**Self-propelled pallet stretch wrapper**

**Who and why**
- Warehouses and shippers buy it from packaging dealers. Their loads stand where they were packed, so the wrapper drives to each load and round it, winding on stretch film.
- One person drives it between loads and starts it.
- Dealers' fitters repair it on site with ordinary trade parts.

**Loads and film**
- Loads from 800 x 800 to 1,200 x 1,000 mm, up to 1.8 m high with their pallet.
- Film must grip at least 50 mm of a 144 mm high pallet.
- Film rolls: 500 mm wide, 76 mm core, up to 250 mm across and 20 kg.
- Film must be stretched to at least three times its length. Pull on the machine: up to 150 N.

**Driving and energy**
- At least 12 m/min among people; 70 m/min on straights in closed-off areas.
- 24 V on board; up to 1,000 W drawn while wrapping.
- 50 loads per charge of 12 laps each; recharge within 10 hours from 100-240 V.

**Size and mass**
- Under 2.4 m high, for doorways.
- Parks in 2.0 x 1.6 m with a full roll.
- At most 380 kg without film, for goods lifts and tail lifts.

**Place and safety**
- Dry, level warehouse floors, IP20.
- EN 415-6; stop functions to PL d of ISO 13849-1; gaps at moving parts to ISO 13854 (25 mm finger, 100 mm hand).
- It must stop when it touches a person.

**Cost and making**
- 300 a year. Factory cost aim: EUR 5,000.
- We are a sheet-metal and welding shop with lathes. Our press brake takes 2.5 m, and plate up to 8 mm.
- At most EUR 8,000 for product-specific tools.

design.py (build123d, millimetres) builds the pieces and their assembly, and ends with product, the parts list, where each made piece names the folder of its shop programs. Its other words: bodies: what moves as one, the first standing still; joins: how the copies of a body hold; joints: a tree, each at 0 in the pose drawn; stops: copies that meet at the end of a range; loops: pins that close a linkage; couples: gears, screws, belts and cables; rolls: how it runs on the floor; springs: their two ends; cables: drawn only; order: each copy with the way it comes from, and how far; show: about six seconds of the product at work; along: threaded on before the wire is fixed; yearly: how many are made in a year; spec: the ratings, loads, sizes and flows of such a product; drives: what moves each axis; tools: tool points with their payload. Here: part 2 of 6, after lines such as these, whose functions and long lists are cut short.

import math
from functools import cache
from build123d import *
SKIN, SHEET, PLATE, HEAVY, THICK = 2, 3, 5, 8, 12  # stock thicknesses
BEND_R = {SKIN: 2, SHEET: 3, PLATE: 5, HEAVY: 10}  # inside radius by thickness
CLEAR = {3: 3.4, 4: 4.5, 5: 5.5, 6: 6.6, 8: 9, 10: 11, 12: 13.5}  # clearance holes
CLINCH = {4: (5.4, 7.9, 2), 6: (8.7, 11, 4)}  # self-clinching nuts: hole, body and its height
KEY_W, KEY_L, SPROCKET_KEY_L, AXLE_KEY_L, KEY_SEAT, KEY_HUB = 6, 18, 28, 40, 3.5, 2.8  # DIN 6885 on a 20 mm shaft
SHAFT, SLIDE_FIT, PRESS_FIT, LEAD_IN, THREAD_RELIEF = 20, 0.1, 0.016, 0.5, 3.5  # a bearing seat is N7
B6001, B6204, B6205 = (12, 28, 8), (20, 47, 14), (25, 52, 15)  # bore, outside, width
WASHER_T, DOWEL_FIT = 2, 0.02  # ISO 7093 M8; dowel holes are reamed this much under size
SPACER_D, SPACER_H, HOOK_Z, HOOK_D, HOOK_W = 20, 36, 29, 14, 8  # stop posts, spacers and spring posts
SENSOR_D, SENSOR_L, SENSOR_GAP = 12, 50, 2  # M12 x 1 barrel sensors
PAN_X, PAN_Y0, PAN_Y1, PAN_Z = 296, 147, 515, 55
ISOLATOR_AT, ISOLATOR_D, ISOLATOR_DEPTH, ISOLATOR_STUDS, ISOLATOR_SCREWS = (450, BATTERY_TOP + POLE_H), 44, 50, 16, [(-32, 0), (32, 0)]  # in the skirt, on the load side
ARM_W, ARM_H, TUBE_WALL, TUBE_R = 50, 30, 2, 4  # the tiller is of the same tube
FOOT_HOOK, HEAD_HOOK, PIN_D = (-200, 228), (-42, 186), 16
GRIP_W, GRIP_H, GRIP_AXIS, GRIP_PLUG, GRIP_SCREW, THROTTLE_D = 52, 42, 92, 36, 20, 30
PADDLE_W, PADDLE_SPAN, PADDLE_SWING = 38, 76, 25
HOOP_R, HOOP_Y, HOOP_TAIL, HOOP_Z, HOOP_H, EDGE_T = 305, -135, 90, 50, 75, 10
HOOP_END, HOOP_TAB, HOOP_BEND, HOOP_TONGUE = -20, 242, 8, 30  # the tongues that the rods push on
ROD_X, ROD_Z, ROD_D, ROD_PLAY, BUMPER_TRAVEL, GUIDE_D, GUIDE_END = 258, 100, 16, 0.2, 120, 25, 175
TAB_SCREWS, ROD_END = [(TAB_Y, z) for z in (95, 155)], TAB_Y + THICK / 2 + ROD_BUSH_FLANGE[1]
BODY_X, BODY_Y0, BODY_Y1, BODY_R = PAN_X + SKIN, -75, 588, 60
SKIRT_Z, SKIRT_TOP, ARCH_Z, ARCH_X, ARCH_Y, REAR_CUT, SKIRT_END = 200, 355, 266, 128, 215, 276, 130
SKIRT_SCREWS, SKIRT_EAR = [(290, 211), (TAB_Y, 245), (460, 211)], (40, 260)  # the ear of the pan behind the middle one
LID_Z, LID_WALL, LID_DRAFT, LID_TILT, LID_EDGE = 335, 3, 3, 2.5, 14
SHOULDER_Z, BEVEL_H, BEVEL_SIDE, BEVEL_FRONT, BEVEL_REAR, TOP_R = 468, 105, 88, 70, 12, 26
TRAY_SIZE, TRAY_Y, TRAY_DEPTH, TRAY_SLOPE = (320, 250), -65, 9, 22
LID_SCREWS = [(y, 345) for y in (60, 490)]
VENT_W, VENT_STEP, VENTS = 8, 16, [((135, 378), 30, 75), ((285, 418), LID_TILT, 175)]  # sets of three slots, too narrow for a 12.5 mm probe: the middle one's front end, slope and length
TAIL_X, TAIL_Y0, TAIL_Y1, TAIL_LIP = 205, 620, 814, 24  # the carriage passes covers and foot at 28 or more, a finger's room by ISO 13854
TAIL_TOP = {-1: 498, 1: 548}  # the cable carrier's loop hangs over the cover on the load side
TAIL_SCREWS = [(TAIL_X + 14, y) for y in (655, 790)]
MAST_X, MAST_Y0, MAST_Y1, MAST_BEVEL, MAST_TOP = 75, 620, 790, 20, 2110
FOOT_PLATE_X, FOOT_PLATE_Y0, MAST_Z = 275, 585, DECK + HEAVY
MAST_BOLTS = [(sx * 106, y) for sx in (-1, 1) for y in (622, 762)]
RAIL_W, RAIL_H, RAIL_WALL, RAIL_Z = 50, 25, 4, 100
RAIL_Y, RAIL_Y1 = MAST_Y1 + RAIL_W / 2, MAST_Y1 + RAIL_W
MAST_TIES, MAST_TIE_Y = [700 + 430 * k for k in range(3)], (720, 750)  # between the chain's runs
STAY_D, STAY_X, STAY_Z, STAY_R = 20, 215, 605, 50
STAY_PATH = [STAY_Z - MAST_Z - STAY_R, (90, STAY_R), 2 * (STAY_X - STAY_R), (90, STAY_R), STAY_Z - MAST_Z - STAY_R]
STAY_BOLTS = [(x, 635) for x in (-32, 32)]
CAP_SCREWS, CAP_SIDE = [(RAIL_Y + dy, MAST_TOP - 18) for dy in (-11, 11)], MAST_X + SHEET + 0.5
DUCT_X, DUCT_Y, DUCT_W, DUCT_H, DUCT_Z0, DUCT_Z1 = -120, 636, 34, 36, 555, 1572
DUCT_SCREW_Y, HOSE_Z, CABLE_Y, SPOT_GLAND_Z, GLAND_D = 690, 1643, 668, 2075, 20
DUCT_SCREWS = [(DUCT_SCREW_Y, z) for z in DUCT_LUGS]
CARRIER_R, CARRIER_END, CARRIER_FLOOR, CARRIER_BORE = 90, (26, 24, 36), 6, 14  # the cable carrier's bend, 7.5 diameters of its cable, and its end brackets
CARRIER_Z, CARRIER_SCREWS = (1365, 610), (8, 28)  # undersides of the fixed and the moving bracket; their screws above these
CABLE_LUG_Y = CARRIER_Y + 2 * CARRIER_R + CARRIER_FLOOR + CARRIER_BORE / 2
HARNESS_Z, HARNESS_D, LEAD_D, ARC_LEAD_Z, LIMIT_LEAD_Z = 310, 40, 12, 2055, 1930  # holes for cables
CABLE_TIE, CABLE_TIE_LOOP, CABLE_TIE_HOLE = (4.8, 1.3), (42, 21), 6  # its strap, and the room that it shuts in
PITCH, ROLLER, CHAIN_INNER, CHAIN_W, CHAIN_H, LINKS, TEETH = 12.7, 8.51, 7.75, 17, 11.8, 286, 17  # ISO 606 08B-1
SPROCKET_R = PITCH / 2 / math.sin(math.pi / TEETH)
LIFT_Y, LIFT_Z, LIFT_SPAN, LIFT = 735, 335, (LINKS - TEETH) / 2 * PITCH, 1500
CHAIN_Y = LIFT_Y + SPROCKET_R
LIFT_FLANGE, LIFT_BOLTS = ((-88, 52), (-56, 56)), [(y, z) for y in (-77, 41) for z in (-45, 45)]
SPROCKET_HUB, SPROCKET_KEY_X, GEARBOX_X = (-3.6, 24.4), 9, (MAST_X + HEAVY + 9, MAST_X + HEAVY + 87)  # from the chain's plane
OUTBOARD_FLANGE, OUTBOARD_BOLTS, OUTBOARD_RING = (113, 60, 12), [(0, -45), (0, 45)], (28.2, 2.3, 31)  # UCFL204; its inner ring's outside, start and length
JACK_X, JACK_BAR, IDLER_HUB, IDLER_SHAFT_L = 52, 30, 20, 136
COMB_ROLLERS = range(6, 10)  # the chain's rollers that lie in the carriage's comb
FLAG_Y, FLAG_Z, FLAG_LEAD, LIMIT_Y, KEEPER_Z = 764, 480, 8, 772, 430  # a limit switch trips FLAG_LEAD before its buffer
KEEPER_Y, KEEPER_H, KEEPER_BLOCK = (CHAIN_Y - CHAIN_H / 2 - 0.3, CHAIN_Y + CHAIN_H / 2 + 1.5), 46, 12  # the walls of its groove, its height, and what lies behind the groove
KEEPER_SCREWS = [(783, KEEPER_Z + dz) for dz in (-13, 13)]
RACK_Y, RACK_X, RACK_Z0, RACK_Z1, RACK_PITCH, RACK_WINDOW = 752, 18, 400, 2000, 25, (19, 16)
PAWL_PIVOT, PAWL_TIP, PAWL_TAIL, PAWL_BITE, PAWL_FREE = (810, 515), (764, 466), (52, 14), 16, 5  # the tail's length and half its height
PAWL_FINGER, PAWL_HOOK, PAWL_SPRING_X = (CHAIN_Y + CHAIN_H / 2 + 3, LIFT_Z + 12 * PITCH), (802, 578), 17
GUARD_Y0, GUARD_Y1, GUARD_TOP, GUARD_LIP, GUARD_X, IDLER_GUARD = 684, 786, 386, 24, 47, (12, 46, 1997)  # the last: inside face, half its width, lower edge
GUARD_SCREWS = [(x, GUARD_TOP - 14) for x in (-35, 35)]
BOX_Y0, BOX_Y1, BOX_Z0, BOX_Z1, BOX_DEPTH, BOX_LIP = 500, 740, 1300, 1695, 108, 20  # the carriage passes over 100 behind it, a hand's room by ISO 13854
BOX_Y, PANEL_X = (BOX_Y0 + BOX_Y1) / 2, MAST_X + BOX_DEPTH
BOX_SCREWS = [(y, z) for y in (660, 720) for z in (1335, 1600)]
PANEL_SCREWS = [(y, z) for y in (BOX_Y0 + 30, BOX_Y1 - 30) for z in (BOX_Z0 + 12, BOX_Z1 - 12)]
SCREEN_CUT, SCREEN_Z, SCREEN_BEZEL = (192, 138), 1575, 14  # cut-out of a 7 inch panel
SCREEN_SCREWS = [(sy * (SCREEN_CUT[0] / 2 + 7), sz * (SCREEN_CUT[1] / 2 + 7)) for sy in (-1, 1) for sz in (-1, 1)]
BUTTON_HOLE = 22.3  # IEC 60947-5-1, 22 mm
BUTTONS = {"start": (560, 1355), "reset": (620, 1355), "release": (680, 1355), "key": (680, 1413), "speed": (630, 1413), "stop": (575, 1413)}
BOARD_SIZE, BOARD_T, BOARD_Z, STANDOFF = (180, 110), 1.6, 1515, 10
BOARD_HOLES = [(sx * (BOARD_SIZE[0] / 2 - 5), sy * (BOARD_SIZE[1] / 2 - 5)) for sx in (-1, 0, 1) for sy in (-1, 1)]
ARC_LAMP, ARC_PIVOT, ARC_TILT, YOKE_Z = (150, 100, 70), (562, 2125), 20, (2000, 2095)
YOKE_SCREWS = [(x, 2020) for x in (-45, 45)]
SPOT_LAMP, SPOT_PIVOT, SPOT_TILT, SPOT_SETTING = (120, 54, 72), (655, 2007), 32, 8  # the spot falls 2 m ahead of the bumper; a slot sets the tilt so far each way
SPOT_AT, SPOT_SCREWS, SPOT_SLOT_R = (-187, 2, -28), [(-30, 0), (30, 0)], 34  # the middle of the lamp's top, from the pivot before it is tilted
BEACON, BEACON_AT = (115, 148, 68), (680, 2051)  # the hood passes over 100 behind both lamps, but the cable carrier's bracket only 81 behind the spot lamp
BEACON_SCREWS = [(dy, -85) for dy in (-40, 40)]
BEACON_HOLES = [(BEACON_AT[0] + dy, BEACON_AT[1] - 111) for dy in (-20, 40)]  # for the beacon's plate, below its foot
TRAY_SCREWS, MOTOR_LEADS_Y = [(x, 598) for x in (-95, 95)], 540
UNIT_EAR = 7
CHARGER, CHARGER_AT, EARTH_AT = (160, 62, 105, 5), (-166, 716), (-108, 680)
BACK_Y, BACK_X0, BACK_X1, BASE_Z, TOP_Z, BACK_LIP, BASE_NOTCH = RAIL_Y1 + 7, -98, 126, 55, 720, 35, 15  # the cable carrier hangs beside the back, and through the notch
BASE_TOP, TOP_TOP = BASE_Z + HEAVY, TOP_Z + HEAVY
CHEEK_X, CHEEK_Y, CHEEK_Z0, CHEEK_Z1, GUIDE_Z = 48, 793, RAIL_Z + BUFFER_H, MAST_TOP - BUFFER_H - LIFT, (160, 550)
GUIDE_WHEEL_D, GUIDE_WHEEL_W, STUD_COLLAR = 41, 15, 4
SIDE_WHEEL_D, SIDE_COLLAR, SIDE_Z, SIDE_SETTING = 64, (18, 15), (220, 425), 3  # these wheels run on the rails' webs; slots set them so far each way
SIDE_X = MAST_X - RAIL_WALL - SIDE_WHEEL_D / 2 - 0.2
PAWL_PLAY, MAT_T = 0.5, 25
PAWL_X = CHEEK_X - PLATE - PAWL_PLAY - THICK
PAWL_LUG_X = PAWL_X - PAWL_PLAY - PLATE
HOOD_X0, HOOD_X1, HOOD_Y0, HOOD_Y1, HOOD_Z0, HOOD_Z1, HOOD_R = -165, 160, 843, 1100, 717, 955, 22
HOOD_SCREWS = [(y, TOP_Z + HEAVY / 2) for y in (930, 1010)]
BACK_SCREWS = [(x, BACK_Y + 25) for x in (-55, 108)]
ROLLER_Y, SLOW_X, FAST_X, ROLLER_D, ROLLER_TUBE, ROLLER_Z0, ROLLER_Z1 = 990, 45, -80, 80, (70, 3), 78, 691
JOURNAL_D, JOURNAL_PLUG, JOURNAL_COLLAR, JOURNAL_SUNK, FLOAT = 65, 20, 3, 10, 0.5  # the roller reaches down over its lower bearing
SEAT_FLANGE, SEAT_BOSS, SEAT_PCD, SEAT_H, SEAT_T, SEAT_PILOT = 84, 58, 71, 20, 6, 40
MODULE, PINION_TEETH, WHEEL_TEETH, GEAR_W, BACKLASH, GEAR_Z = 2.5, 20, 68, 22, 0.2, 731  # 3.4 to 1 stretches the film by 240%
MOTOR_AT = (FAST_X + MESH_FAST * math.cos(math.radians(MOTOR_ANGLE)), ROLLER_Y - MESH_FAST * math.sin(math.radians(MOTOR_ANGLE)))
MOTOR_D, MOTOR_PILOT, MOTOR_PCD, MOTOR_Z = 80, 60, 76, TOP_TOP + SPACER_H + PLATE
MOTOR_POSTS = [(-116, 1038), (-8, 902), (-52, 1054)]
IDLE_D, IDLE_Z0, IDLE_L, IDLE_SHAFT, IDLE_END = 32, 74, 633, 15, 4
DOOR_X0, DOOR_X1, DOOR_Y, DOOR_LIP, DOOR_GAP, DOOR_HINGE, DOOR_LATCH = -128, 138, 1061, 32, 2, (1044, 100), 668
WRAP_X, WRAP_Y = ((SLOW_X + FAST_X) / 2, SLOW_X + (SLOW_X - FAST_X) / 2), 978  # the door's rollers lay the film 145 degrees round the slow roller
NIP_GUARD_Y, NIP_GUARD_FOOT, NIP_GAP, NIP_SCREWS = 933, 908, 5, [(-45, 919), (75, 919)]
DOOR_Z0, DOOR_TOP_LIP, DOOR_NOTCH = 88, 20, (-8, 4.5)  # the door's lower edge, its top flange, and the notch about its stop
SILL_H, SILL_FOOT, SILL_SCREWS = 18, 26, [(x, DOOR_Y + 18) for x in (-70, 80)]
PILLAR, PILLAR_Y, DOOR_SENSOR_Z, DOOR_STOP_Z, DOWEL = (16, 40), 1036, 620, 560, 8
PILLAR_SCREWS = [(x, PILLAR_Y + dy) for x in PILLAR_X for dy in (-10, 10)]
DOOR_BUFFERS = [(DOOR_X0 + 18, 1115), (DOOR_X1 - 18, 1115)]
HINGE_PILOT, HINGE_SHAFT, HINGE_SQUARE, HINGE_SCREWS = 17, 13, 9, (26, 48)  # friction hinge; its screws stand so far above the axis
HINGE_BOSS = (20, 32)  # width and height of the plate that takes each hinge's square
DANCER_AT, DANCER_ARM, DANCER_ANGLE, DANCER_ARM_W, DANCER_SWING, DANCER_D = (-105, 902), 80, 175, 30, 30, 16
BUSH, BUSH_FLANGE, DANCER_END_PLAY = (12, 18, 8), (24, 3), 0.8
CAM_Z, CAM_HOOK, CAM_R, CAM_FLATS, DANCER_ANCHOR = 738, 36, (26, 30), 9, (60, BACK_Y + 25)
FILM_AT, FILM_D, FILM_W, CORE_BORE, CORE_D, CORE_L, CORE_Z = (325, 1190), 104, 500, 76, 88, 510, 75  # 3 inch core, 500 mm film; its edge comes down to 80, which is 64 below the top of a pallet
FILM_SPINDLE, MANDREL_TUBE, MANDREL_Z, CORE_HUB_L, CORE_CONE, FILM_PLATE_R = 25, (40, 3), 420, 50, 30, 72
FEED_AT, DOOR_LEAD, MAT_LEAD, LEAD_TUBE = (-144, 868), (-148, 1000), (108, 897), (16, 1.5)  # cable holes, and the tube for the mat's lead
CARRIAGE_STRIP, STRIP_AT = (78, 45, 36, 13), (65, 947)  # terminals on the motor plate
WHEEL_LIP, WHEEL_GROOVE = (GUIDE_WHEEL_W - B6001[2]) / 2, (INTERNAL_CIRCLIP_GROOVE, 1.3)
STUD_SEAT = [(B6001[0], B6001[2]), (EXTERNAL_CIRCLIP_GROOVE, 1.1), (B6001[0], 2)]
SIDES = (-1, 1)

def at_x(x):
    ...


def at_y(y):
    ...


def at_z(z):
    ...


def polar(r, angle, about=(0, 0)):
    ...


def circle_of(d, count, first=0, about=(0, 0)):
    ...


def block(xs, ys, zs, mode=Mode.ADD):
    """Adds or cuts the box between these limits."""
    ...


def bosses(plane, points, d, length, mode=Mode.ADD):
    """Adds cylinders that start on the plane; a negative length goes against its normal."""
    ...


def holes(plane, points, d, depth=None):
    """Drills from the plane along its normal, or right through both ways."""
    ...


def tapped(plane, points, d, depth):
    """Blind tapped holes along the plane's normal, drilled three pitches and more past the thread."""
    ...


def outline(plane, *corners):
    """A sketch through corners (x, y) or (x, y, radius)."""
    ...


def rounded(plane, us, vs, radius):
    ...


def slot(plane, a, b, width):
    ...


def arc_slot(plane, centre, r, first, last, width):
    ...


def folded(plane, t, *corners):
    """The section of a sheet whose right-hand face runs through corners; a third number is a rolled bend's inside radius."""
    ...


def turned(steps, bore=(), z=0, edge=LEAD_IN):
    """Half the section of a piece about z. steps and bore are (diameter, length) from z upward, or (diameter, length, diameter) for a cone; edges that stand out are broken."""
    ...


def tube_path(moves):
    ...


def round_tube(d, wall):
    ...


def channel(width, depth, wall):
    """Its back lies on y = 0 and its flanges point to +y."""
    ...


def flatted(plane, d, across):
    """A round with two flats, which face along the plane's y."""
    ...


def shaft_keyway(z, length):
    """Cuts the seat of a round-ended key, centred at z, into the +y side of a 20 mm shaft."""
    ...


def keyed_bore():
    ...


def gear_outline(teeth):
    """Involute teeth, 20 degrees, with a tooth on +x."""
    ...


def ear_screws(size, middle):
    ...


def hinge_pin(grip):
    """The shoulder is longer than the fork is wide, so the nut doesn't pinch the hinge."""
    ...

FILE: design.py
def make_tiller_head():
    """x runs on from the tube's end, y points to the underside."""
    h, w = ARM_H / 2 - TUBE_WALL - 0.2, ARM_W / 2 - TUBE_WALL - 0.2
    with BuildPart() as head:
        extrude(outline(Plane.XY, (0, -ARM_H / 2 - 1), (GRIP_AXIS + 24, -GRIP_H / 2, 19), (GRIP_AXIS + 24, GRIP_H / 2 + 1, 19), (GRIP_AXIS - 30, GRIP_H / 2 + 1, 60), (0, ARM_H / 2 + 1)), amount=GRIP_W / 2, both=True)
        fillet([e for e in head.edges() if abs(e.center().Z) > GRIP_W / 2 - 0.1 and e.center().X > 1], 3)
        extrude(rounded(Plane.YZ, (-h, h), (-w, w), TUBE_R - TUBE_WALL), amount=-GRIP_PLUG)
        extrude(rounded(at_x(-GRIP_PLUG), (-9, -1), (-19, 19), 3), amount=GRIP_PLUG + GRIP_AXIS, mode=Mode.SUBTRACT)  # the cable's way
        extrude(rounded(at_x(4), (-12, 12), (-21, 21), 5), amount=GRIP_AXIS - 26, mode=Mode.SUBTRACT)
        holes(Plane.XY, [(GRIP_AXIS, 0)], THROTTLE_D + 0.3)
        holes(at_y(0), [(GRIP_AXIS, 0)], CLEAR[4], -GRIP_H)
        holes(at_y(h), [(-GRIP_SCREW, 0)], 3, 12)  # pilot hole
    return head.part


def make_paddle():
    """z runs out along the throttle's shaft."""
    half = PADDLE_SPAN / 2
    with BuildPart() as paddle:
        extrude(outline(Plane.XZ, (-12, 0), (12, 0), (half, PADDLE_W / 3, 8), (half, PADDLE_W, 10), (0, PADDLE_W - 12, 14), (-half, PADDLE_W, 10), (-half, PADDLE_W / 3, 8)), amount=7, both=True)
        fillet([e for e in paddle.edges() if abs(e.center().Y) > 6.9 and e.center().Z > 0.1], 3)
        bosses(Plane.XY, [(0, 0)], 26, 22)
        extrude(flatted(Plane.XY, 8.2, 6.2), amount=12, mode=Mode.SUBTRACT)
        holes(Plane.XY, [(0, 0)], CLEAR[4])
        holes(at_z(16), [(0, 0)], 8.5, PADDLE_W)
    return paddle.part


# ---- Bumper

def hoop_section(r, t, end):
    """A half ring of outside radius r with two straight legs."""
    with BuildSketch() as sketch:
        with Locations((0, HOOP_Y)):
            Circle(r)
            Circle(r - t, mode=Mode.SUBTRACT)
            Rectangle(3 * r, 2 * r, align=(Align.CENTER, Align.MIN), mode=Mode.SUBTRACT)
        with Locations(*[(s * (r - t / 2), HOOP_Y) for s in SIDES]):
            Rectangle(t, end - HOOP_Y, align=(Align.CENTER, Align.MIN))
    return sketch.sketch


def make_bumper_hoop():
    """Spring strip: it gives under a knock and comes back. A tongue is cut free in each leg and folded in for its rod; the legs slide on past the pan."""
    root, z, half, relief = HOOP_END - HOOP_BEND - SKIN, ROD_Z - HOOP_Z, HOOP_TONGUE / 2, 3
    tip = root + math.ceil(HOOP_R - HOOP_TAB + HOOP_BEND / 2) + relief
    with BuildPart() as hoop:
        extrude(hoop_section(HOOP_R, SKIN, HOOP_TAIL), amount=HOOP_H)
        block((-HOOP_R, HOOP_R), (root - relief, tip), (z - half - relief, z + half + relief), Mode.SUBTRACT)
        for corners in (((HOOP_R, root - relief), (HOOP_R, HOOP_END, HOOP_BEND), (HOOP_TAB, HOOP_END)), ((-HOOP_TAB, HOOP_END), (-HOOP_R, HOOP_END, HOOP_BEND), (-HOOP_R, root - relief))):
            extrude(folded(at_z(z), SKIN, *corners), amount=half, both=True)
        holes(at_y(HOOP_END), [(s * ROD_X, z) for s in SIDES], CLEAR[8], SKIN)
    return hoop.part


def make_bumper_guide():
    nose, length = PAN_Y0 - 4 - HOOP_END - BUMPER_TRAVEL, GUIDE_END - PAN_Y0
    with BuildPart() as guide:
        revolve(turned([(21, nose), (30, 4), (GUIDE_D + 0.04, HEAVY + 2), (GUIDE_D - 1, length - HEAVY - 2)], [(ROD_D, nose + 4 + length)], z=-nose - 4), Axis.Z)
    return guide.part


def make_bumper_rod():
    length = ROD_END - HOOP_END
    with BuildPart() as rod:
        revolve(turned([(ROD_D - ROD_PLAY, length)]), Axis.Z)
        for z, s in ((0, 1), (length, -1)):
            tapped(at_z(z), [(0, 0)], 8, s * 18)
    return rod.part


# ---- Body covers

def make_skirt():
    r, low = BODY_R - SKIN, SKIRT_Z - 1
    with BuildPart() as skirt:
        extrude(folded(at_z(SKIRT_Z), SKIN, (-SKIRT_END, BODY_Y1), (-BODY_X, BODY_Y1, r), (-BODY_X, BODY_Y0, r), (BODY_X, BODY_Y0, r), (BODY_X, BODY_Y1, r), (SKIRT_END, BODY_Y1)), amount=SKIRT_TOP - SKIRT_Z)
        extrude(outline(at_y(0), (-BODY_X - 1, low), (ARCH_X + 2, low), (10, ARCH_Z, 60), (-BODY_X - 1, ARCH_Z)), amount=100, mode=Mode.SUBTRACT)  # arch over the steering head
        extrude(outline(at_x(0), (0, low), (ARCH_Y + 45, low), (ARCH_Y, ARCH_Z, 20), (0, ARCH_Z)), amount=-BODY_X, mode=Mode.SUBTRACT)  # the feeler arm's way
        extrude(outline(Plane.YZ, (485, low), (BODY_Y1 + 1, low), (BODY_Y1 + 1, REAR_CUT), (512, REAR_CUT, 15)), amount=BODY_X, both=True, mode=Mode.SUBTRACT)  # the axle bridge and the mast's foot pass here
        holes(Plane.YZ, SKIRT_SCREWS, CLEAR[6])
        holes(Plane.YZ, LID_SCREWS, 7)  # rivet nuts
        holes(at_x(-BODY_X), [ISOLATOR_AT], ISOLATOR_D + 1, SKIN)
        holes(at_x(-BODY_X), [(ISOLATOR_AT[0] + y, ISOLATOR_AT[1] + z) for y, z in ISOLATOR_SCREWS], CLEAR[6], SKIN)
    return skirt.part


def lid_side(z):
    """How far the lid's outside stands beyond the skirt's at height z."""
    return LID_WALL + 0.9 + (SKIRT_TOP - z) * math.tan(math.radians(LID_DRAFT))


@cache
def lid_body(inset, below=0):
    """The lid's outside, or what lies inset within it: drafted walls, a bevelled shoulder and a top that rises to the mast, with a shallow tray."""
    middle, length = (BODY_Y0 + BODY_Y1) / 2, BODY_Y1 - BODY_Y0
    roof = Plane(Pos(0, middle, SHOULDER_Z) * Rot(LID_TILT, 0, 0))
    grown = lid_side(LID_Z - below) - inset
    half_y = length / 2 + lid_side(SHOULDER_Z)

    def bevel(height):  # the section through the shoulder, so high above its foot
        side, front, rear = (run * height / BEVEL_H + inset * math.hypot(1, run / BEVEL_H) for run in (BEVEL_SIDE, BEVEL_FRONT, BEVEL_REAR))
        corners = [(s * (BODY_X + lid_side(SHOULDER_Z + y * roof.y_dir.Z) - side), y) for s, y in ((-1, front - half_y), (1, front - half_y), (1, half_y - rear), (-1, half_y - rear))]
        return outline(roof.offset(height), *[(*corner, BODY_R - (BODY_R - TOP_R) * height / BEVEL_H - inset) for corner in corners])

    def tray(height):
        more = TRAY_SLOPE * (height - BEVEL_H) / TRAY_DEPTH + inset * math.hypot(1, TRAY_SLOPE / TRAY_DEPTH)
        x, y = (size / 2 + more for size in TRAY_SIZE)
        return rounded(roof.offset(height), (-x, x), (TRAY_Y - y, TRAY_Y + y), 70 + more)

    with BuildPart() as body:
        loft([rounded(at_z(LID_Z - below), (-BODY_X - grown, BODY_X + grown), (BODY_Y0 - grown, BODY_Y1 + grown), BODY_R + grown), bevel(inset * -0.3), bevel(BEVEL_H - inset)], ruled=True)
        fillet([e for e in body.edges() if abs(roof.to_local_coords(e @ 0).Z - roof.to_local_coords(e @ 1).Z) < 0.1 and e.center().Z > LID_Z + 1], LID_EDGE - inset)
        loft([tray(BEVEL_H - TRAY_DEPTH - inset), tray(BEVEL_H + 1 - inset)], ruled=True, mode=Mode.SUBTRACT)
        top, floor = (min(body.faces().filter_by(roof), key=lambda f: abs(roof.to_local_coords(f.center()).Z - height + inset)) for height in (BEVEL_H, BEVEL_H - TRAY_DEPTH))
        fillet(top.inner_wires()[0].edges(), 2 * LID_EDGE - inset)
        fillet(floor.edges(), LID_EDGE + inset)
    return body.part


def make_lid():
    with BuildPart() as lid:
        add(lid_body(0))
        add(lid_body(LID_WALL, 10), mode=Mode.SUBTRACT)
        for middle, slope, length in VENTS:  # these air the batteries
            for start in (polar(aside, slope + 90, middle) for aside in (-VENT_STEP, 0, VENT_STEP)):
                extrude(slot(Plane.YZ, start, polar(length, slope, start), VENT_W), amount=BODY_X + 10, both=True, mode=Mode.SUBTRACT)
        holes(Plane.YZ, LID_SCREWS, CLEAR[5])
    return lid.part


def tail_cover(side):
    """The cover beside the mast's foot; the one on the load side has a window for the charger's inlet."""
    x0, bend, top = MAST_X + 2, SKIN + BEND_R[SKIN], TAIL_TOP[side]
    with BuildPart() as cover:
        extrude(folded(at_y(TAIL_Y0), SKIN, (TAIL_X + TAIL_LIP, MAST_Z + SKIN), (TAIL_X, MAST_Z + SKIN), (TAIL_X, top), (x0, top)), amount=TAIL_Y0 - TAIL_Y1 + bend)
        extrude(folded(at_z(MAST_Z + bend), SKIN, (TAIL_X, TAIL_Y0), (TAIL_X, TAIL_Y1), (x0, TAIL_Y1)), amount=top - MAST_Z - 2 * bend)
        holes(Plane.XY, TAIL_SCREWS, CLEAR[6])
        for z in (top - 46 - 18 * k for k in range(5)):
            extrude(slot(at_x(TAIL_X), (TAIL_Y0 + 42, z), (TAIL_Y1 - 42, z), 6), amount=-SKIN, mode=Mode.SUBTRACT)
        if side < 0:
            extrude(rounded(at_y(TAIL_Y1), (-CHARGER_AT[0] - 20, -CHARGER_AT[0] + 20), (MAST_Z + 48, MAST_Z + 82), 5), amount=SKIN, mode=Mode.SUBTRACT)
            mirror(about=Plane.YZ, mode=Mode.REPLACE)
    return cover.part


def make_motor_cover():
    return tail_cover(1)


def make_charger_cover():
    return tail_cover(-1)


# ---- Mast

SPOT_ARM_SCREWS = [SPOT_PIVOT, polar(SPOT_SLOT_R, SPOT_TILT, SPOT_PIVOT)]


def charger_screws():
    return [(CHARGER_AT[0], CHARGER_AT[1] + s * (CHARGER[0] / 2 + UNIT_EAR)) for s in SIDES]


def make_mast_foot():
    x, y1 = FOOT_PLATE_X, TAIL_Y1 + 2
    with BuildPart() as foot:
        extrude(outline(Plane.XY, (-x, FOOT_PLATE_Y0, 20), (x, FOOT_PLATE_Y0, 20), (x, y1, 60), (MAST_X, y1), (MAST_X, MAST_Y1), (-MAST_X, MAST_Y1), (-MAST_X, y1), (-x, y1, 60)), amount=HEAVY)
        holes(Plane.XY, MAST_BOLTS, CLEAR[12])
        holes(Plane.XY, [(s * x, y) for s in SIDES for x, y in TAIL_SCREWS] + TRAY_SCREWS + [EARTH_AT], 6)
        holes(Plane.XY, charger_screws(), 4)
    return foot.part


def make_mast():
    x, y = MAST_X - MAST_BEVEL, MAST_Y0 + MAST_BEVEL
    front, inner, outer = at_y(MAST_Y0), at_x(-MAST_X), at_x(MAST_X - SHEET)
    with BuildPart() as mast:
        extrude(folded(at_z(MAST_Z), SHEET, (-MAST_X, MAST_Y1), (-MAST_X, y), (-x, MAST_Y0), (x, MAST_Y0), (MAST_X, y), (MAST_X, MAST_Y1)), amount=MAST_TOP - MAST_Z)
        block((-MAST_X, MAST_X), (LIFT_Y - JACK_BAR / 2 - 0.5, LIFT_Y + JACK_BAR / 2 + 0.5), (MAST_TOP - HEAVY, MAST_TOP), Mode.SUBTRACT)
        holes(front, [(0, HARNESS_Z)], HARNESS_D, -SHEET)
        holes(front, STAY_BOLTS, CLEAR[10], -SHEET)
        holes(front, YOKE_SCREWS, CLINCH[6][0], -SHEET)
        holes(front, [(0, ARC_LEAD_Z)], LEAD_D, -SHEET)
        holes(inner, DUCT_SCREWS + SPOT_ARM_SCREWS, CLINCH[6][0], SHEET)
        holes(inner, [(CABLE_Y, HOSE_Z), (CABLE_Y, SPOT_GLAND_Z)], GLAND_D + 0.2, SHEET)
        holes(inner, [(LIMIT_Y, FLAG_Z), (LIMIT_Y, FLAG_Z + LIFT)], SENSOR_D, SHEET)
        holes(inner, [(CABLE_Y, LIMIT_LEAD_Z)], LEAD_D, SHEET)
        holes(inner, [(LIFT_Y, LIFT_Z)], SHAFT + 15, SHEET)
        extrude(rounded(inner, (KEEPER_Y[0] - 12, MAST_Y1 + 10), [KEEPER_Z + s * (KEEPER_H / 2 + 4) for s in SIDES], 6), amount=SHEET, mode=Mode.SUBTRACT)  # the chain's keeper goes in here, under the charger's cover
        holes(outer, BOX_SCREWS + BEACON_HOLES, CLINCH[6][0], SHEET)
        holes(outer, [(LIFT_Y + y, LIFT_Z + z) for y, z in LIFT_BOLTS], CLEAR[8], SHEET)  # the tips of the motor's screws
        holes(outer, [(CABLE_Y, HOSE_Z), (LIFT_Y, LIFT_Z)], HARNESS_D, SHEET)
        holes(outer, [(CABLE_Y, BEACON_AT[1])], LEAD_D, SHEET)
    return mast.part


def make_rail():
    with BuildPart() as rail:
        extrude(channel(RAIL_W, RAIL_H, RAIL_WALL), amount=MAST_TOP - BEND_R[SHEET] - RAIL_Z)
        holes(Plane.XZ, [(y - RAIL_Y, z - RAIL_Z) for y, z in CAP_SCREWS], 6)
    return rail.part


def make_rail_tie():
    with BuildPart() as tie:
        extrude(rounded(Plane.XY, (-MAST_X - 4, MAST_X + 4), (-RAIL_W / 2 - 1, RAIL_W / 2 + 1), 1), amount=-HEAVY)
        holes(Plane.XY, [(0, 0)], 6)
    return tie.part


def make_mast_tie():
    """It is welded between the mast's sides, and holds the rails to their gauge. Those on edge keep the cables off the chain, and a cable tie goes through their holes."""
    with BuildPart() as tie:
        block((SHEET - MAST_X, MAST_X - SHEET), MAST_TIE_Y, (0, PLATE))
        holes(Plane.XY, [(s * (CABLE_TIE_LOOP[0] / 2 + 1), sum(MAST_TIE_Y) / 2) for s in SIDES], CABLE_TIE_HOLE)
    return tie.part


def make_motor_pad():
    with BuildPart() as pad:
        extrude(rounded(Plane.XY, *LIFT_FLANGE, 8), amount=HEAVY)
        holes(Plane.XY, [(0, 0)], 50.3)
        holes(Plane.XY, LIFT_BOLTS, 8)
    return pad.part


def make_bearing_pad():
    length, width, _ = OUTBOARD_FLANGE
    with BuildPart() as pad:
        extrude(rounded(Plane.XY, (-width / 2, width / 2), (-length / 2 - 4, length / 2 + 4), 10), amount=THICK)
        holes(Plane.XY, [(0, 0)], SHAFT + 15)
        holes(Plane.XY, OUTBOARD_BOLTS, 10)
    return pad.part


def make_sprocket_shaft():
    """z is measured from the chain's plane. Its collar lies between the sprocket and the gearbox's hollow shaft, and its far end runs in a bearing of its own."""
    start, collar, (x0, x1) = -MAST_X - THICK - 35, SPROCKET_HUB[1], GEARBOX_X
    with BuildPart() as shaft:
        revolve(turned([(SHAFT, collar - start), (25, x0 - collar), (SHAFT, x1 - x0 - 0.5)], z=start), Axis.Z)
        shaft_keyway(SPROCKET_KEY_X, SPROCKET_KEY_L)
        shaft_keyway((x0 + x1) / 2, AXLE_KEY_L)
        tapped(at_z(x1 - 0.5), [(0, 0)], 8, -18)
    return shaft.part


def make_arrester_rack():
    wide, high = RACK_WINDOW
    with BuildPart() as rack:
        block((RACK_X, MAST_X - SHEET), (0, HEAVY), (RACK_Z0, RACK_Z1))
        with Locations(*[(PAWL_X + THICK / 2, HEAVY / 2, z) for z in range(RACK_Z0 + RACK_PITCH, RACK_Z1 - high, RACK_PITCH)]):
            Box(wide, HEAVY, high, mode=Mode.SUBTRACT)
    return rack.part


def make_mast_stay():
    with BuildPart() as stay:
        sweep(round_tube(STAY_D, TUBE_WALL), tube_path(STAY_PATH))
    return stay.part


def make_stay_lug():
    with BuildPart() as lug:
        extrude(rounded(Plane.XZ, (-MAST_X + 10, MAST_X - 10), (STAY_Z - 15, STAY_BOLTS[0][1] + 18), 8), amount=PLATE)
        holes(Plane.XZ, STAY_BOLTS, CLEAR[10])
    return lug.part


def make_mast_cap():
    x, top, y = CAP_SIDE, MAST_TOP + SHEET, MAST_Y1 + 2
    flat = x - SHEET - BEND_R[SHEET]
    with BuildPart() as cap:
        extrude(folded(at_y(y), SHEET, (x, MAST_TOP - 30), (x, top), (-x, top), (-x, MAST_TOP - 30)), amount=y - RAIL_Y1)
        extrude(outline(at_z(MAST_TOP), (-flat, y), (-flat, y - 4), (-MAST_X, y - 4), (-MAST_X, MAST_Y0 + MAST_BEVEL), (MAST_BEVEL - MAST_X, MAST_Y0), (MAST_X - MAST_BEVEL, MAST_Y0),
                        (MAST_X, MAST_Y0 + MAST_BEVEL), (MAST_X, y - 4), (flat, y - 4), (flat, y)), amount=SHEET)
        holes(Plane.YZ, CAP_SCREWS, CLEAR[6])
        holes(Plane.XY, [(s * JACK_X, LIFT_Y) for s in SIDES], 22)  # room for a socket on the jack screws
        holes(Plane.XY, [(0, RAIL_Y)], CLEAR[6])
    return cap.part


def make_jack_bar():
    """It lies in notches of the mast and carries the chain's pull."""
    with BuildPart() as bar:
        extrude(rounded(Plane.XY, (-MAST_X, MAST_X), (-JACK_BAR / 2, JACK_BAR / 2), 1), amount=-HEAVY)
        holes(Plane.XY, [(s * JACK_X, 0) for s in SIDES], CLEAR[8])
    return bar.part


def make_idler_shaft():
    half = IDLER_SHAFT_L / 2
    with BuildPart() as shaft:
        revolve(turned([(25, half - IDLER_HUB / 2), (SHAFT, IDLER_HUB + 0.1), (19, 1.3), (SHAFT, half - IDLER_HUB / 2 - 1.4)], z=-half), Axis.Z)  # groove for DIN 471 20
        holes(at_y(0), [(0, s * JACK_X) for s in SIDES], 8)
    return shaft.part


def make_sprocket_guard():
    """It boxes in the lift sprocket; the chain leaves through two holes that a finger doesn't pass."""
    with BuildPart() as guard:
        extrude(folded(at_x(0), SKIN, (GUARD_Y1, GUARD_TOP - GUARD_LIP), (GUARD_Y1, GUARD_TOP), (GUARD_Y0, GUARD_TOP), (GUARD_Y0, MAST_Z)), amount=MAST_X - SHEET, both=True)
        for y in (LIFT_Y - SPROCKET_R, CHAIN_Y):
            extrude(rounded(at_z(GUARD_TOP), (-12, 12), (y - 8, y + 8), 3), amount=-SKIN, mode=Mode.SUBTRACT)
        holes(at_y(GUARD_Y1), GUARD_SCREWS, CLINCH[4][0], SKIN)
    return guard.part


def make_guard_cover():
    with BuildPart() as cover:
        extrude(rounded(at_y(GUARD_Y1), (-GUARD_X, GUARD_X), (MAST_Z + 2, GUARD_TOP), 4), amount=-SKIN)
        holes(Plane.XZ, GUARD_SCREWS, CLEAR[4])
    return cover.part


def make_idler_guard():
    """One of two halves, which shut the nips of the idler sprocket. Its shaft moves in the slot as the chain is tightened."""
    (x, half, z0), top, bend, axle = IDLER_GUARD, MAST_TOP - HEAVY, SKIN + BEND_R[SKIN], LIFT_Z + LIFT_SPAN
    with BuildPart() as guard:
        extrude(folded(Plane.XZ, SKIN, (JACK_X + 12, top), (x, top), (x, z0 + SKIN), (1, z0 + SKIN)), amount=24, both=True)
        extrude(rounded(at_x(x), (-half, half), (z0 + bend + 2, top - bend - 2), 20), amount=SKIN)
        extrude(slot(at_x(x), (0, axle - 8), (0, axle + 16), 27), amount=SKIN, mode=Mode.SUBTRACT)
        holes(at_z(top), [(JACK_X, 0)], CLEAR[8], -SKIN)
    return guard.part


def make_duct():
    with BuildPart() as duct:
        extrude(channel(DUCT_W, DUCT_H, SKIN), amount=DUCT_Z1 - DUCT_Z0)
        holes(Plane.XZ, [(0, CARRIER_Z[0] + rise - DUCT_Z0) for rise in CARRIER_SCREWS], CLEAR[4])
    return duct.part


def make_duct_lug():
    with BuildPart() as lug:
        extrude(folded(Plane.XY, SHEET, (DUCT_X - 8, DUCT_Y - SHEET), (-MAST_X, DUCT_Y - SHEET), (-MAST_X, DUCT_SCREW_Y + 12)), amount=18, both=True)
        holes(Plane.YZ, [(DUCT_SCREW_Y, 0)], CLEAR[6])
    return lug.part


def make_lamp_yoke():
    x, root, (z0, z1) = ARC_LAMP[0] / 2 + SHEET, MAST_Y0 - SHEET - BEND_R[SHEET], YOKE_Z
    y, z = ARC_PIVOT
    with BuildPart() as yoke:
        extrude(folded(at_z(z0), SHEET, (x, root - 1), (x, MAST_Y0), (-x, MAST_Y0), (-x, root - 1)), amount=z1 - z0)
        for side in (-x, x - SHEET):
            extrude(outline(at_x(side), (root, z0), (root, z1), (root - 10, z1, 4), (y + 12, z + 18, 14), (y - 18, z + 18, 14), (y - 18, z - 30, 20), (root - 16, z0, 6)), amount=SHEET)
        holes(Plane.YZ, [ARC_PIVOT], CLEAR[6])
        holes(Plane.XZ, YOKE_SCREWS, CLEAR[6])
        holes(Plane.XZ, [(0, ARC_LEAD_Z)], 32)
    return yoke.part


def make_spot_arm():
    """It turns about its front screw, which lies on the x axis, and both screws clamp it to the mast."""
    x, y, z = SPOT_AT
    with BuildPart() as arm:
        extrude(folded(at_y(SPOT_SLOT_R + 13), SHEET, (x - 42, z), (-MAST_X, z), (-MAST_X, 16)), amount=SPOT_SLOT_R + 43 - y)
        holes(Plane.XY, [(x + dx, y + dy) for dx, dy in SPOT_SCREWS], CLEAR[6])
        holes(Plane.YZ, [(0, 0)], CLEAR[6])
        extrude(arc_slot(at_x(-MAST_X), (0, 0), SPOT_SLOT_R, -SPOT_SETTING, SPOT_SETTING, CLEAR[6]), amount=-SHEET, mode=Mode.SUBTRACT)
    return arm.part


def make_beacon_plate():
    """It carries the beacon forward of the hood's way, where one of its screws would meet the mast's bevel."""
    (y, z), low = BEACON_AT, BEACON_HOLES[0][1]
    with BuildPart() as plate:
        extrude(rounded(Plane.YZ, (y - 50, y + 50), (low - 12, z + BEACON_SCREWS[0][1] + 12), 8), amount=THICK)
        holes(Plane.YZ, BEACON_HOLES, CLEAR[6])
        holes(at_x(THICK), BEACON_HOLES, CAP_HEAD[6] + 1, PLATE - THICK)  # the heads are sunk
        holes(Plane.YZ, [(y + dy, z + dz) for dy, dz in BEACON_SCREWS], 6)
    return plate.part


def board_posts():
    return [(BOX_Y + y, BOARD_Z + z) for y, z in BOARD_HOLES]


def make_control_box():
    bend, y0, y1, z0, z1 = SKIN + BEND_R[SKIN], BOX_Y0, BOX_Y1, BOX_Z0, BOX_Z1
    with BuildPart() as box:
        extrude(folded(at_y(y0 + bend), SKIN, (PANEL_X, z1 - BOX_LIP), (PANEL_X, z1), (MAST_X, z1), (MAST_X, z0), (PANEL_X, z0), (PANEL_X, z0 + BOX_LIP)), amount=y0 - y1 + 2 * bend)
        extrude(folded(at_z(z0 + bend), SKIN, (PANEL_X, y1), (MAST_X, y1), (MAST_X, y0), (PANEL_X, y0)), amount=z1 - z0 - 2 * bend)
        for y in (y0, y1 - SKIN):  # the sides reach past the corners
            block((MAST_X + bend + SKIN, PANEL_X), (y, y + SKIN), (z0, z1))
        holes(at_x(MAST_X), BOX_SCREWS, CLEAR[6], SKIN)
        holes(at_x(MAST_X), [(CABLE_Y, HOSE_Z)], HARNESS_D + 8, SKIN)
        holes(at_x(MAST_X), board_posts(), 4.2, SKIN)
        holes(at_x(PANEL_X), PANEL_SCREWS, CLINCH[4][0], -SKIN)
    return box.part


def make_control_panel():
    w, h = (size / 2 for size in SCREEN_CUT)
    with BuildPart() as panel:
        extrude(rounded(Plane.YZ, (BOX_Y0, BOX_Y1), (BOX_Z0, BOX_Z1), 4), amount=SKIN)
        extrude(rounded(Plane.YZ, (BOX_Y - w, BOX_Y + w), (SCREEN_Z - h, SCREEN_Z + h), 2), amount=SKIN, mode=Mode.SUBTRACT)
        holes(Plane.YZ, [(BOX_Y + y, SCREEN_Z + z) for y, z in SCREEN_SCREWS], CLEAR[4])
        holes(Plane.YZ, BUTTONS.values(), BUTTON_HOLE)
        holes(Plane.YZ, PANEL_SCREWS, CLEAR[4])
    return panel.part


def make_controller_board():
    w, h = (size / 2 for size in BOARD_SIZE)
    with BuildPart() as board:
        block((-w, w), (-h, h), (0, BOARD_T))
        holes(Plane.XY, BOARD_HOLES, 3.2)
    return board.part


# ---- Film carriage

ROLLERS = [(FAST_X, ROLLER_Y), (SLOW_X, ROLLER_Y)]
SEAT_SCREWS = [p for roller in ROLLERS for p in circle_of(SEAT_PCD, 3, 90, roller)]


def make_carriage_back():
    """The pawl's tail lies in a slot, whose ends stop it both ways and carry a fall."""
    tail = lambda angle: PAWL_PIVOT[1] + math.copysign(PAWL_TAIL[1], angle) / math.cos(math.radians(angle)) + (BACK_Y + PLATE - PAWL_PIVOT[0]) * math.tan(math.radians(angle))
    with BuildPart() as back:
        extrude(folded(at_x(BACK_X0), PLATE, (BACK_Y + BACK_LIP, TOP_Z), (BACK_Y, TOP_Z), (BACK_Y, BASE_TOP)), amount=BACK_X1 - BACK_X0)
        for s in SIDES:
            for z in SIDE_Z:
                extrude(slot(at_y(BACK_Y), (s * SIDE_X - SIDE_SETTING, z), (s * SIDE_X + SIDE_SETTING, z), 8.4), amount=-PLATE, mode=Mode.SUBTRACT)
        extrude(rounded(at_y(BACK_Y), (-30, 30), (250, 360), 12), amount=-PLATE, mode=Mode.SUBTRACT)
        block((PAWL_X - PAWL_PLAY, CHEEK_X - PLATE), (BACK_Y, BACK_Y + PLATE), (tail(-PAWL_BITE), tail(PAWL_FREE)), Mode.SUBTRACT)
        holes(at_z(TOP_Z), BACK_SCREWS + [DANCER_ANCHOR], CLEAR[8], -PLATE)
    return back.part


def base_outline():
    x0, x1, (fx, fy), r = HOOD_X0 + SKIN, HOOD_X1, FILM_AT, FILM_PLATE_R
    notch, y = BACK_X0 - 3, BACK_Y - 3
    return outline(Plane.XY, (x0, y + BASE_NOTCH, 15), (notch, y + BASE_NOTCH, 5), (notch, y, 3), (x1, y, 15), (x1 + 8, 1055, 60),
                   (fx + r, fy - r + 10, 55), (fx + r, fy + r, r - 4), (fx - r + 10, fy + r, 55), (x1 - 30, 1135, 80), (x0, 1135, 40))


def dancer_stops():
    """Two posts that the lower arm meets, at rest and at full pull."""
    aside = (DANCER_ARM_W + SPACER_D) / 2
    return [polar(aside, angle + side, polar(along, angle, DANCER_AT)) for along, angle, side in ((40, DANCER_ANGLE, 90), (60, DANCER_ANGLE - DANCER_SWING, -90))]

def make_carriage_base():
    with BuildPart() as base:
        extrude(base_outline(), amount=HEAVY)
        holes(Plane.XY, ROLLERS, SEAT_PILOT + 0.3)
        holes(Plane.XY, SEAT_SCREWS + DOOR_BUFFERS + NIP_SCREWS + SILL_SCREWS, 6)
        holes(Plane.XY, dancer_stops(), 8)
        holes(Plane.XY, [MAT_LEAD], LEAD_D)
        holes(Plane.XY, PILLAR_SCREWS, CLEAR[8])
        holes(Plane.XY, [DANCER_AT], BUSH[1])
        holes(Plane.XY, [FILM_AT], CLEAR[12])
    return base.part


def strip_screws():
    return ear_screws(CARRIAGE_STRIP, STRIP_AT)


def make_carriage_top():
    inset = SKIN + 0.5
    with BuildPart() as top:
        extrude(rounded(Plane.XY, (HOOD_X0 + inset, HOOD_X1 - inset), (BACK_Y, HOOD_Y1 - SKIN - 1), HOOD_R), amount=HEAVY)
        holes(Plane.XY, ROLLERS, SEAT_PILOT + 0.3)
        holes(Plane.XY, SEAT_SCREWS + NIP_SCREWS, 6)
        holes(Plane.XY, PILLAR_SCREWS + BACK_SCREWS + [DANCER_ANCHOR], CLEAR[8])
        holes(Plane.XY, MOTOR_POSTS, 8)
        holes(Plane.XY, [MOTOR_AT], 26)
        holes(Plane.XY, [DANCER_AT], BUSH[1])
        holes(Plane.XY, [FEED_AT], GLAND_D)
        holes(Plane.XY, [DOOR_LEAD, MAT_LEAD], LEAD_D)
        for x, s in ((HOOD_X0 + inset, 1), (HOOD_X1 - inset, -1)):
            tapped(at_x(x), [(y, z - TOP_Z) for y, z in HOOD_SCREWS], 4, s * 10)
    return top.part


def make_carriage_cheek():
    with BuildPart() as cheek:
        extrude(outline(Plane.YZ, (CHEEK_Y, CHEEK_Z0), (BACK_Y, CHEEK_Z0), (BACK_Y, CHEEK_Z1), (CHEEK_Y, CHEEK_Z1), (CHEEK_Y, FLAG_Z + FLAG_LEAD, 3), (FLAG_Y, FLAG_Z + FLAG_LEAD, 3),  # the limit sensors' flag
                        (FLAG_Y, FLAG_Z - FLAG_LEAD, 3), (CHEEK_Y, FLAG_Z - FLAG_LEAD, 3)), amount=PLATE)
        for z in SIDE_Z:
            extrude(rounded(Plane.YZ, (BACK_Y - SIDE_COLLAR[1] - GUIDE_WHEEL_W - 3, BACK_Y + 10), [z + s * (SIDE_WHEEL_D / 2 + 3) for s in SIDES], 5), amount=PLATE, mode=Mode.SUBTRACT)
        holes(Plane.YZ, [(RAIL_Y, z) for z in GUIDE_Z], 10.2)
        holes(Plane.YZ, [PAWL_PIVOT], PIN_D)
        holes(Plane.YZ, [PAWL_HOOK], 6)
    return cheek.part


def make_cheek_bridge():
    with BuildPart() as bridge:
        block((PLATE - CHEEK_X, CHEEK_X - PLATE), (CHEEK_Y, BACK_Y), (0, PLATE))
    return bridge.part


def make_chain_comb():
    seats = [(CHAIN_Y, LIFT_Z + k * PITCH) for k in COMB_ROLLERS]
    z0, z1 = seats[0][1] - PITCH / 2 - 1.5, seats[-1][1] + PITCH / 2 + 1.5
    with BuildPart() as comb:
        extrude(outline(Plane.YZ, (CHAIN_Y - 3, z0), (CHAIN_Y + 12, z0), (BACK_Y, z0 - 22), (BACK_Y, z1 + 12), (CHAIN_Y + 12, z1), (CHAIN_Y - 3, z1)), amount=PLATE / 2, both=True)
        for y, z in seats:
            extrude(slot(Plane.YZ, (y - 10, z), (y, z), ROLLER + 0.2), amount=PLATE, both=True, mode=Mode.SUBTRACT)
        holes(Plane.YZ, KEEPER_SCREWS, 6)
    return comb.part


def make_chain_keeper():
    """It slides over the chain from the side, and shuts the comb's seats."""
    (y0, y1), wall = KEEPER_Y, CHAIN_W / 2 + 1
    with BuildPart() as keeper:
        extrude(outline(Plane.XY, (-wall, y0 - 8), (wall + 7, y0 - 8), (wall + 7, y1 + KEEPER_BLOCK), (PLATE / 2, y1 + KEEPER_BLOCK), (PLATE / 2, y1), (wall, y1), (wall, y0), (-wall, y0)), amount=KEEPER_H / 2, both=True)
        holes(Plane.YZ, [(y, z - KEEPER_Z) for y, z in KEEPER_SCREWS], CLEAR[6])
    return keeper.part


def make_pawl():
    """Its finger leans on the taut chain; if that breaks, the tip swings into the rack within 30 of fall."""
    (y, z), (tip_y, tip_z), (tail, half) = PAWL_PIVOT, PAWL_TIP, PAWL_TAIL
    with BuildPart() as pawl:
        extrude(outline(Plane.YZ, (tip_y - 1, tip_z - 0.5, 1), (tip_y + 32, tip_z + 8, 10), (y + 24, z - half, 10), (y + tail, z - half, 3), (y + tail, z + half, 3), (y + 24, z + half, 10),
                        (y - 6, z + 28, 20), (tip_y + 7, tip_z + 32, 10), (tip_y + 6, tip_z + 11, 3)), amount=THICK)
        holes(Plane.YZ, [PAWL_PIVOT], PIN_D)
        holes(Plane.YZ, [PAWL_FINGER], 6.1)
    return pawl.part


def make_pawl_lug():
    """With the cheek it forks the pawl, so the pin is in double shear."""
    y, z = PAWL_PIVOT
    with BuildPart() as lug:
        extrude(outline(Plane.YZ, (BACK_Y, z - 45), (BACK_Y, z + 18), (y - 18, z + 18, 15), (y - 18, z - 16, 15)), amount=PLATE)
        holes(Plane.YZ, [PAWL_PIVOT], PIN_D)
    return lug.part


def make_pawl_pin():
    return hinge_pin(CHEEK_X - PAWL_LUG_X)


def make_cable_lug():
    z = CARRIER_Z[1]
    with BuildPart() as lug:
        extrude(rounded(at_y(CABLE_LUG_Y), (DUCT_X - CARRIER_END[0] / 2, BACK_X0 + 15), (z, z + CARRIER_END[2]), 3), amount=-SHEET)
        holes(Plane.XZ, [(DUCT_X, z + rise) for rise in CARRIER_SCREWS], CLEAR[4])
    return lug.part


def make_guide_stud():
    with BuildPart() as stud:
        revolve(turned([(10, 19), (16, STUD_COLLAR + WHEEL_LIP), *STUD_SEAT], z=-19), Axis.Z)
    return stud.part


def carriage_wheel(d):
    """Its bearing lies under the middle of the tread, between a lip and a circlip."""
    seat, width = B6001[1] - 0.08, B6001[2]
    with BuildPart() as wheel:
        revolve(turned([(d, GUIDE_WHEEL_W)], [(seat, WHEEL_LIP - WHEEL_GROOVE[1]), WHEEL_GROOVE, (seat, width), (23, WHEEL_LIP)]), Axis.Z)
    return wheel.part


def make_guide_wheel():
    return carriage_wheel(GUIDE_WHEEL_D)


def make_side_wheel():
    return carriage_wheel(SIDE_WHEEL_D)


def make_side_stud():
    (d, length), shoulder = SIDE_COLLAR, 2
    with BuildPart() as stud:
        revolve(turned([(d, length - shoulder), (16, shoulder + WHEEL_LIP), *STUD_SEAT]), Axis.Z)
        tapped(Plane.XY, [(0, 0)], 8, 12)
    return stud.part


def make_pillar():
    """A post of the carriage. Each has a hinge, a latch and a stop for the door; one has its switch."""
    (w, d), y, length = PILLAR, DOOR_HINGE[0] - PILLAR_Y, TOP_Z - BASE_TOP
    with BuildPart() as post:
        block((-w / 2, w / 2), (-d / 2, d / 2), (0, length))
        for z, s in ((0, 1), (length, -1)):
            tapped(at_z(z), [(0, sy - PILLAR_Y) for _, sy in PILLAR_SCREWS[:2]], 8, s * 20)
        for z, size in ((DOOR_HINGE[1], HINGE_PILOT), *[(DOOR_HINGE[1] + rise, 6) for rise in HINGE_SCREWS], (DOOR_SENSOR_Z, SENSOR_D), (DOOR_LATCH, 16)):
            holes(Plane.YZ, [(y, z - BASE_TOP)], size)
        holes(Plane.YZ, [(DOOR_Y - DOOR_LIP - DOWEL / 2 - PILLAR_Y, DOOR_STOP_Z - BASE_TOP)], DOWEL - DOWEL_FIT)
    return post.part


def make_bearing_seat():
    _, seat, width = B6204
    with BuildPart() as housing:
        revolve(turned([(SEAT_PILOT, 5), (SEAT_FLANGE, SEAT_T), (SEAT_BOSS, SEAT_H - SEAT_T)], [(33, 5 + SEAT_H - width), (seat - PRESS_FIT, width)], z=-5), Axis.Z)
        holes(Plane.XY, circle_of(SEAT_PCD, 3, 90), CLEAR[6])
    return housing.part


def make_roller_tube():
    (d, wall), length, lower, upper = ROLLER_TUBE, ROLLER_Z1 - ROLLER_Z0, JOURNAL_SUNK + JOURNAL_PLUG, JOURNAL_PLUG + 2
    with BuildPart() as tube:
        revolve(turned([(d, length)], [(JOURNAL_D, lower), (d - 2 * wall, length - lower - upper), (JOURNAL_D, upper)]), Axis.Z)
    return tube.part


def make_roller_cover():
    with BuildPart() as cover:
        extrude(round_tube(ROLLER_D, (ROLLER_D - ROLLER_TUBE[0]) / 2), amount=ROLLER_Z1 - ROLLER_Z0)
    return cover.part


def make_lower_journal():
    """It is sunk in the tube as far as the step of its bore."""
    with BuildPart() as journal:
        revolve(turned([(JOURNAL_D - 0.05, JOURNAL_PLUG), (27, ROLLER_Z0 + JOURNAL_SUNK - BASE_TOP - SEAT_H), (SHAFT, B6204[2] + 1)], z=-JOURNAL_SUNK - JOURNAL_PLUG, edge=0.3), Axis.Z)
    return journal.part


def make_upper_journal():
    """Its bearing stands clear of the seat's floor, so the lower one alone locates the roller."""
    shoulder, end = TOP_Z - SEAT_H - FLOAT - ROLLER_Z1, GEAR_Z + GEAR_W - 0.5 - ROLLER_Z1
    with BuildPart() as journal:
        revolve(turned([(JOURNAL_D - 0.05, JOURNAL_PLUG), (ROLLER_TUBE[0] - 1, JOURNAL_COLLAR), (27, shoulder - JOURNAL_COLLAR), (SHAFT, end - shoulder)], z=-JOURNAL_PLUG), Axis.Z)
        shaft_keyway(GEAR_Z + GEAR_W / 2 - ROLLER_Z1, KEY_L)
        tapped(at_z(end), [(0, 0)], 8, -18)
    return journal.part


def make_gear_spacer():
    length = GEAR_Z - (TOP_Z - SEAT_H - FLOAT + B6204[2])
    with BuildPart() as spacer:
        revolve(turned([(27, length)], [(SHAFT + 0.2, length)]), Axis.Z)
    return spacer.part


def gear(teeth):
    with BuildPart() as wheel:
        extrude(gear_outline(teeth), amount=GEAR_W)
        keyed_bore()
        with Locations(Pos(0, 0, GEAR_W), Rot(180, 0, 0)):
            CounterSinkHole(SHAFT / 2 - 1, SHAFT / 2 + LEAD_IN, 2, 90)
    return wheel.part


@cache
def make_pinion():
    return gear(PINION_TEETH)


def make_gear_wheel():
    return gear(WHEEL_TEETH)


def make_motor_plate():
    with BuildPart() as plate:
        bosses(Plane.XY, [MOTOR_AT], MOTOR_D + 18, PLATE)
        for post in MOTOR_POSTS:
            extrude(slot(Plane.XY, MOTOR_AT, post, 30), amount=PLATE)
        extrude(rounded(Plane.XY, (MOTOR_AT[0], strip_screws()[1][0] + 10), [STRIP_AT[1] + s * CARRIAGE_STRIP[1] / 2 for s in SIDES], 6), amount=PLATE)
        holes(Plane.XY, strip_screws(), 4)
        holes(Plane.XY, [MOTOR_AT], MOTOR_PILOT + 0.3)
        holes(Plane.XY, circle_of(MOTOR_PCD, 4, 70, MOTOR_AT), CLEAR[5])
        holes(Plane.XY, MOTOR_POSTS, 8.4)
    return plate.part


def make_idle_tube():
    (_, seat, width), length = B6001, IDLE_L - 2 * IDLE_END
    with BuildPart() as tube:
        revolve(turned([(IDLE_D, length)], [(seat - PRESS_FIT, width), (IDLE_D - 6, length - 2 * width), (seat - PRESS_FIT, width)], z=IDLE_END, edge=0.3), Axis.Z)
    return tube.part


def make_idle_spindle():
    end = IDLE_END + B6001[2]
    with BuildPart() as spindle:
        revolve(turned([(B6001[0], end), (IDLE_SHAFT, IDLE_L - 2 * end), (B6001[0], end)]), Axis.Z)
        for z, s in ((0, 1), (IDLE_L, -1)):
            tapped(at_z(z), [(0, 0)], 6, s * 16)
    return spindle.part


def make_film_door():
    """A closed sheet. On the roll's side its flange runs on, and turns in to end NIP_GAP from the outer wrap roller; the film passes on that roller's other side."""
    z0, z1, bend, y = IDLE_Z0 - SHEET, IDLE_Z0 + IDLE_L + SHEET, SHEET + BEND_R[SHEET], DOOR_Y - DOOR_LIP
    tip = polar(IDLE_D / 2 + NIP_GAP, 45, (WRAP_X[1], WRAP_Y))
    with BuildPart() as door:
        extrude(folded(at_z(DOOR_Z0), SHEET, (DOOR_X1, y), (DOOR_X1, DOOR_Y), (DOOR_X0, DOOR_Y), (DOOR_X0, y)), amount=z1 - bend - DOOR_Z0)
        extrude(folded(at_z(z0 + bend), SHEET, tip, (DOOR_X1, tip[1] + DOOR_X1 - tip[0]), (DOOR_X1, y)), amount=z1 - z0 - 2 * bend)
        block((WRAP_X[1], DOOR_X1), (WRAP_Y, y), [DOOR_STOP_Z + dz for dz in DOOR_NOTCH], Mode.SUBTRACT)
        extrude(folded(at_x(DOOR_X0 + 2 * bend), SHEET, (DOOR_Y, DOOR_Z0), (DOOR_Y, z1), (DOOR_Y - DOOR_TOP_LIP, z1)), amount=WRAP_X[1] - DOOR_X0 - 2 * bend)
        for x in WRAP_X:  # fingers that carry the wrap rollers
            extrude(folded(at_x(x), SHEET, (WRAP_Y, z0), (DOOR_Y, z0), (DOOR_Y, z1), (WRAP_Y, z1)), amount=15, both=True)
            for z in (z0, z1 - SHEET):
                bosses(at_z(z), [(x, WRAP_Y)], 30, SHEET)
        holes(Plane.XY, [(x, WRAP_Y) for x in WRAP_X], CLEAR[6])
        holes(Plane.YZ, [(DOOR_HINGE[0], DOOR_LATCH)], DOWEL + 1)
        with Locations((DOOR_X0, *DOOR_HINGE), (DOOR_X1, *DOOR_HINGE)):
            Box(2 * SHEET, HINGE_SQUARE + 0.2, HINGE_SQUARE + 0.2, mode=Mode.SUBTRACT)
    return door.part


def make_hinge_boss():
    """It is welded inside the door's flange, on a square pin through both, and takes the friction hinge's torque."""
    r, height = HINGE_BOSS[0] / 2, HINGE_BOSS[1]
    with BuildPart() as boss:
        extrude(rounded(Plane.YZ, (-r, r), (-r, height - r), 4), amount=HEAVY)
        Box(2 * HEAVY, HINGE_SQUARE + 0.2, HINGE_SQUARE + 0.2, mode=Mode.SUBTRACT)
    return boss.part


def make_door_sill():
    """It shuts the gap that the door needs below its hinge."""
    y = DOOR_Y + DOOR_GAP
    with BuildPart() as sill:
        extrude(folded(at_x(DOOR_X0), SKIN, (y, BASE_TOP + SILL_H), (y, BASE_TOP), (y + SILL_FOOT, BASE_TOP)), amount=DOOR_X1 - DOOR_X0)
        holes(Plane.XY, SILL_SCREWS, CLEAR[6])
    return sill.part
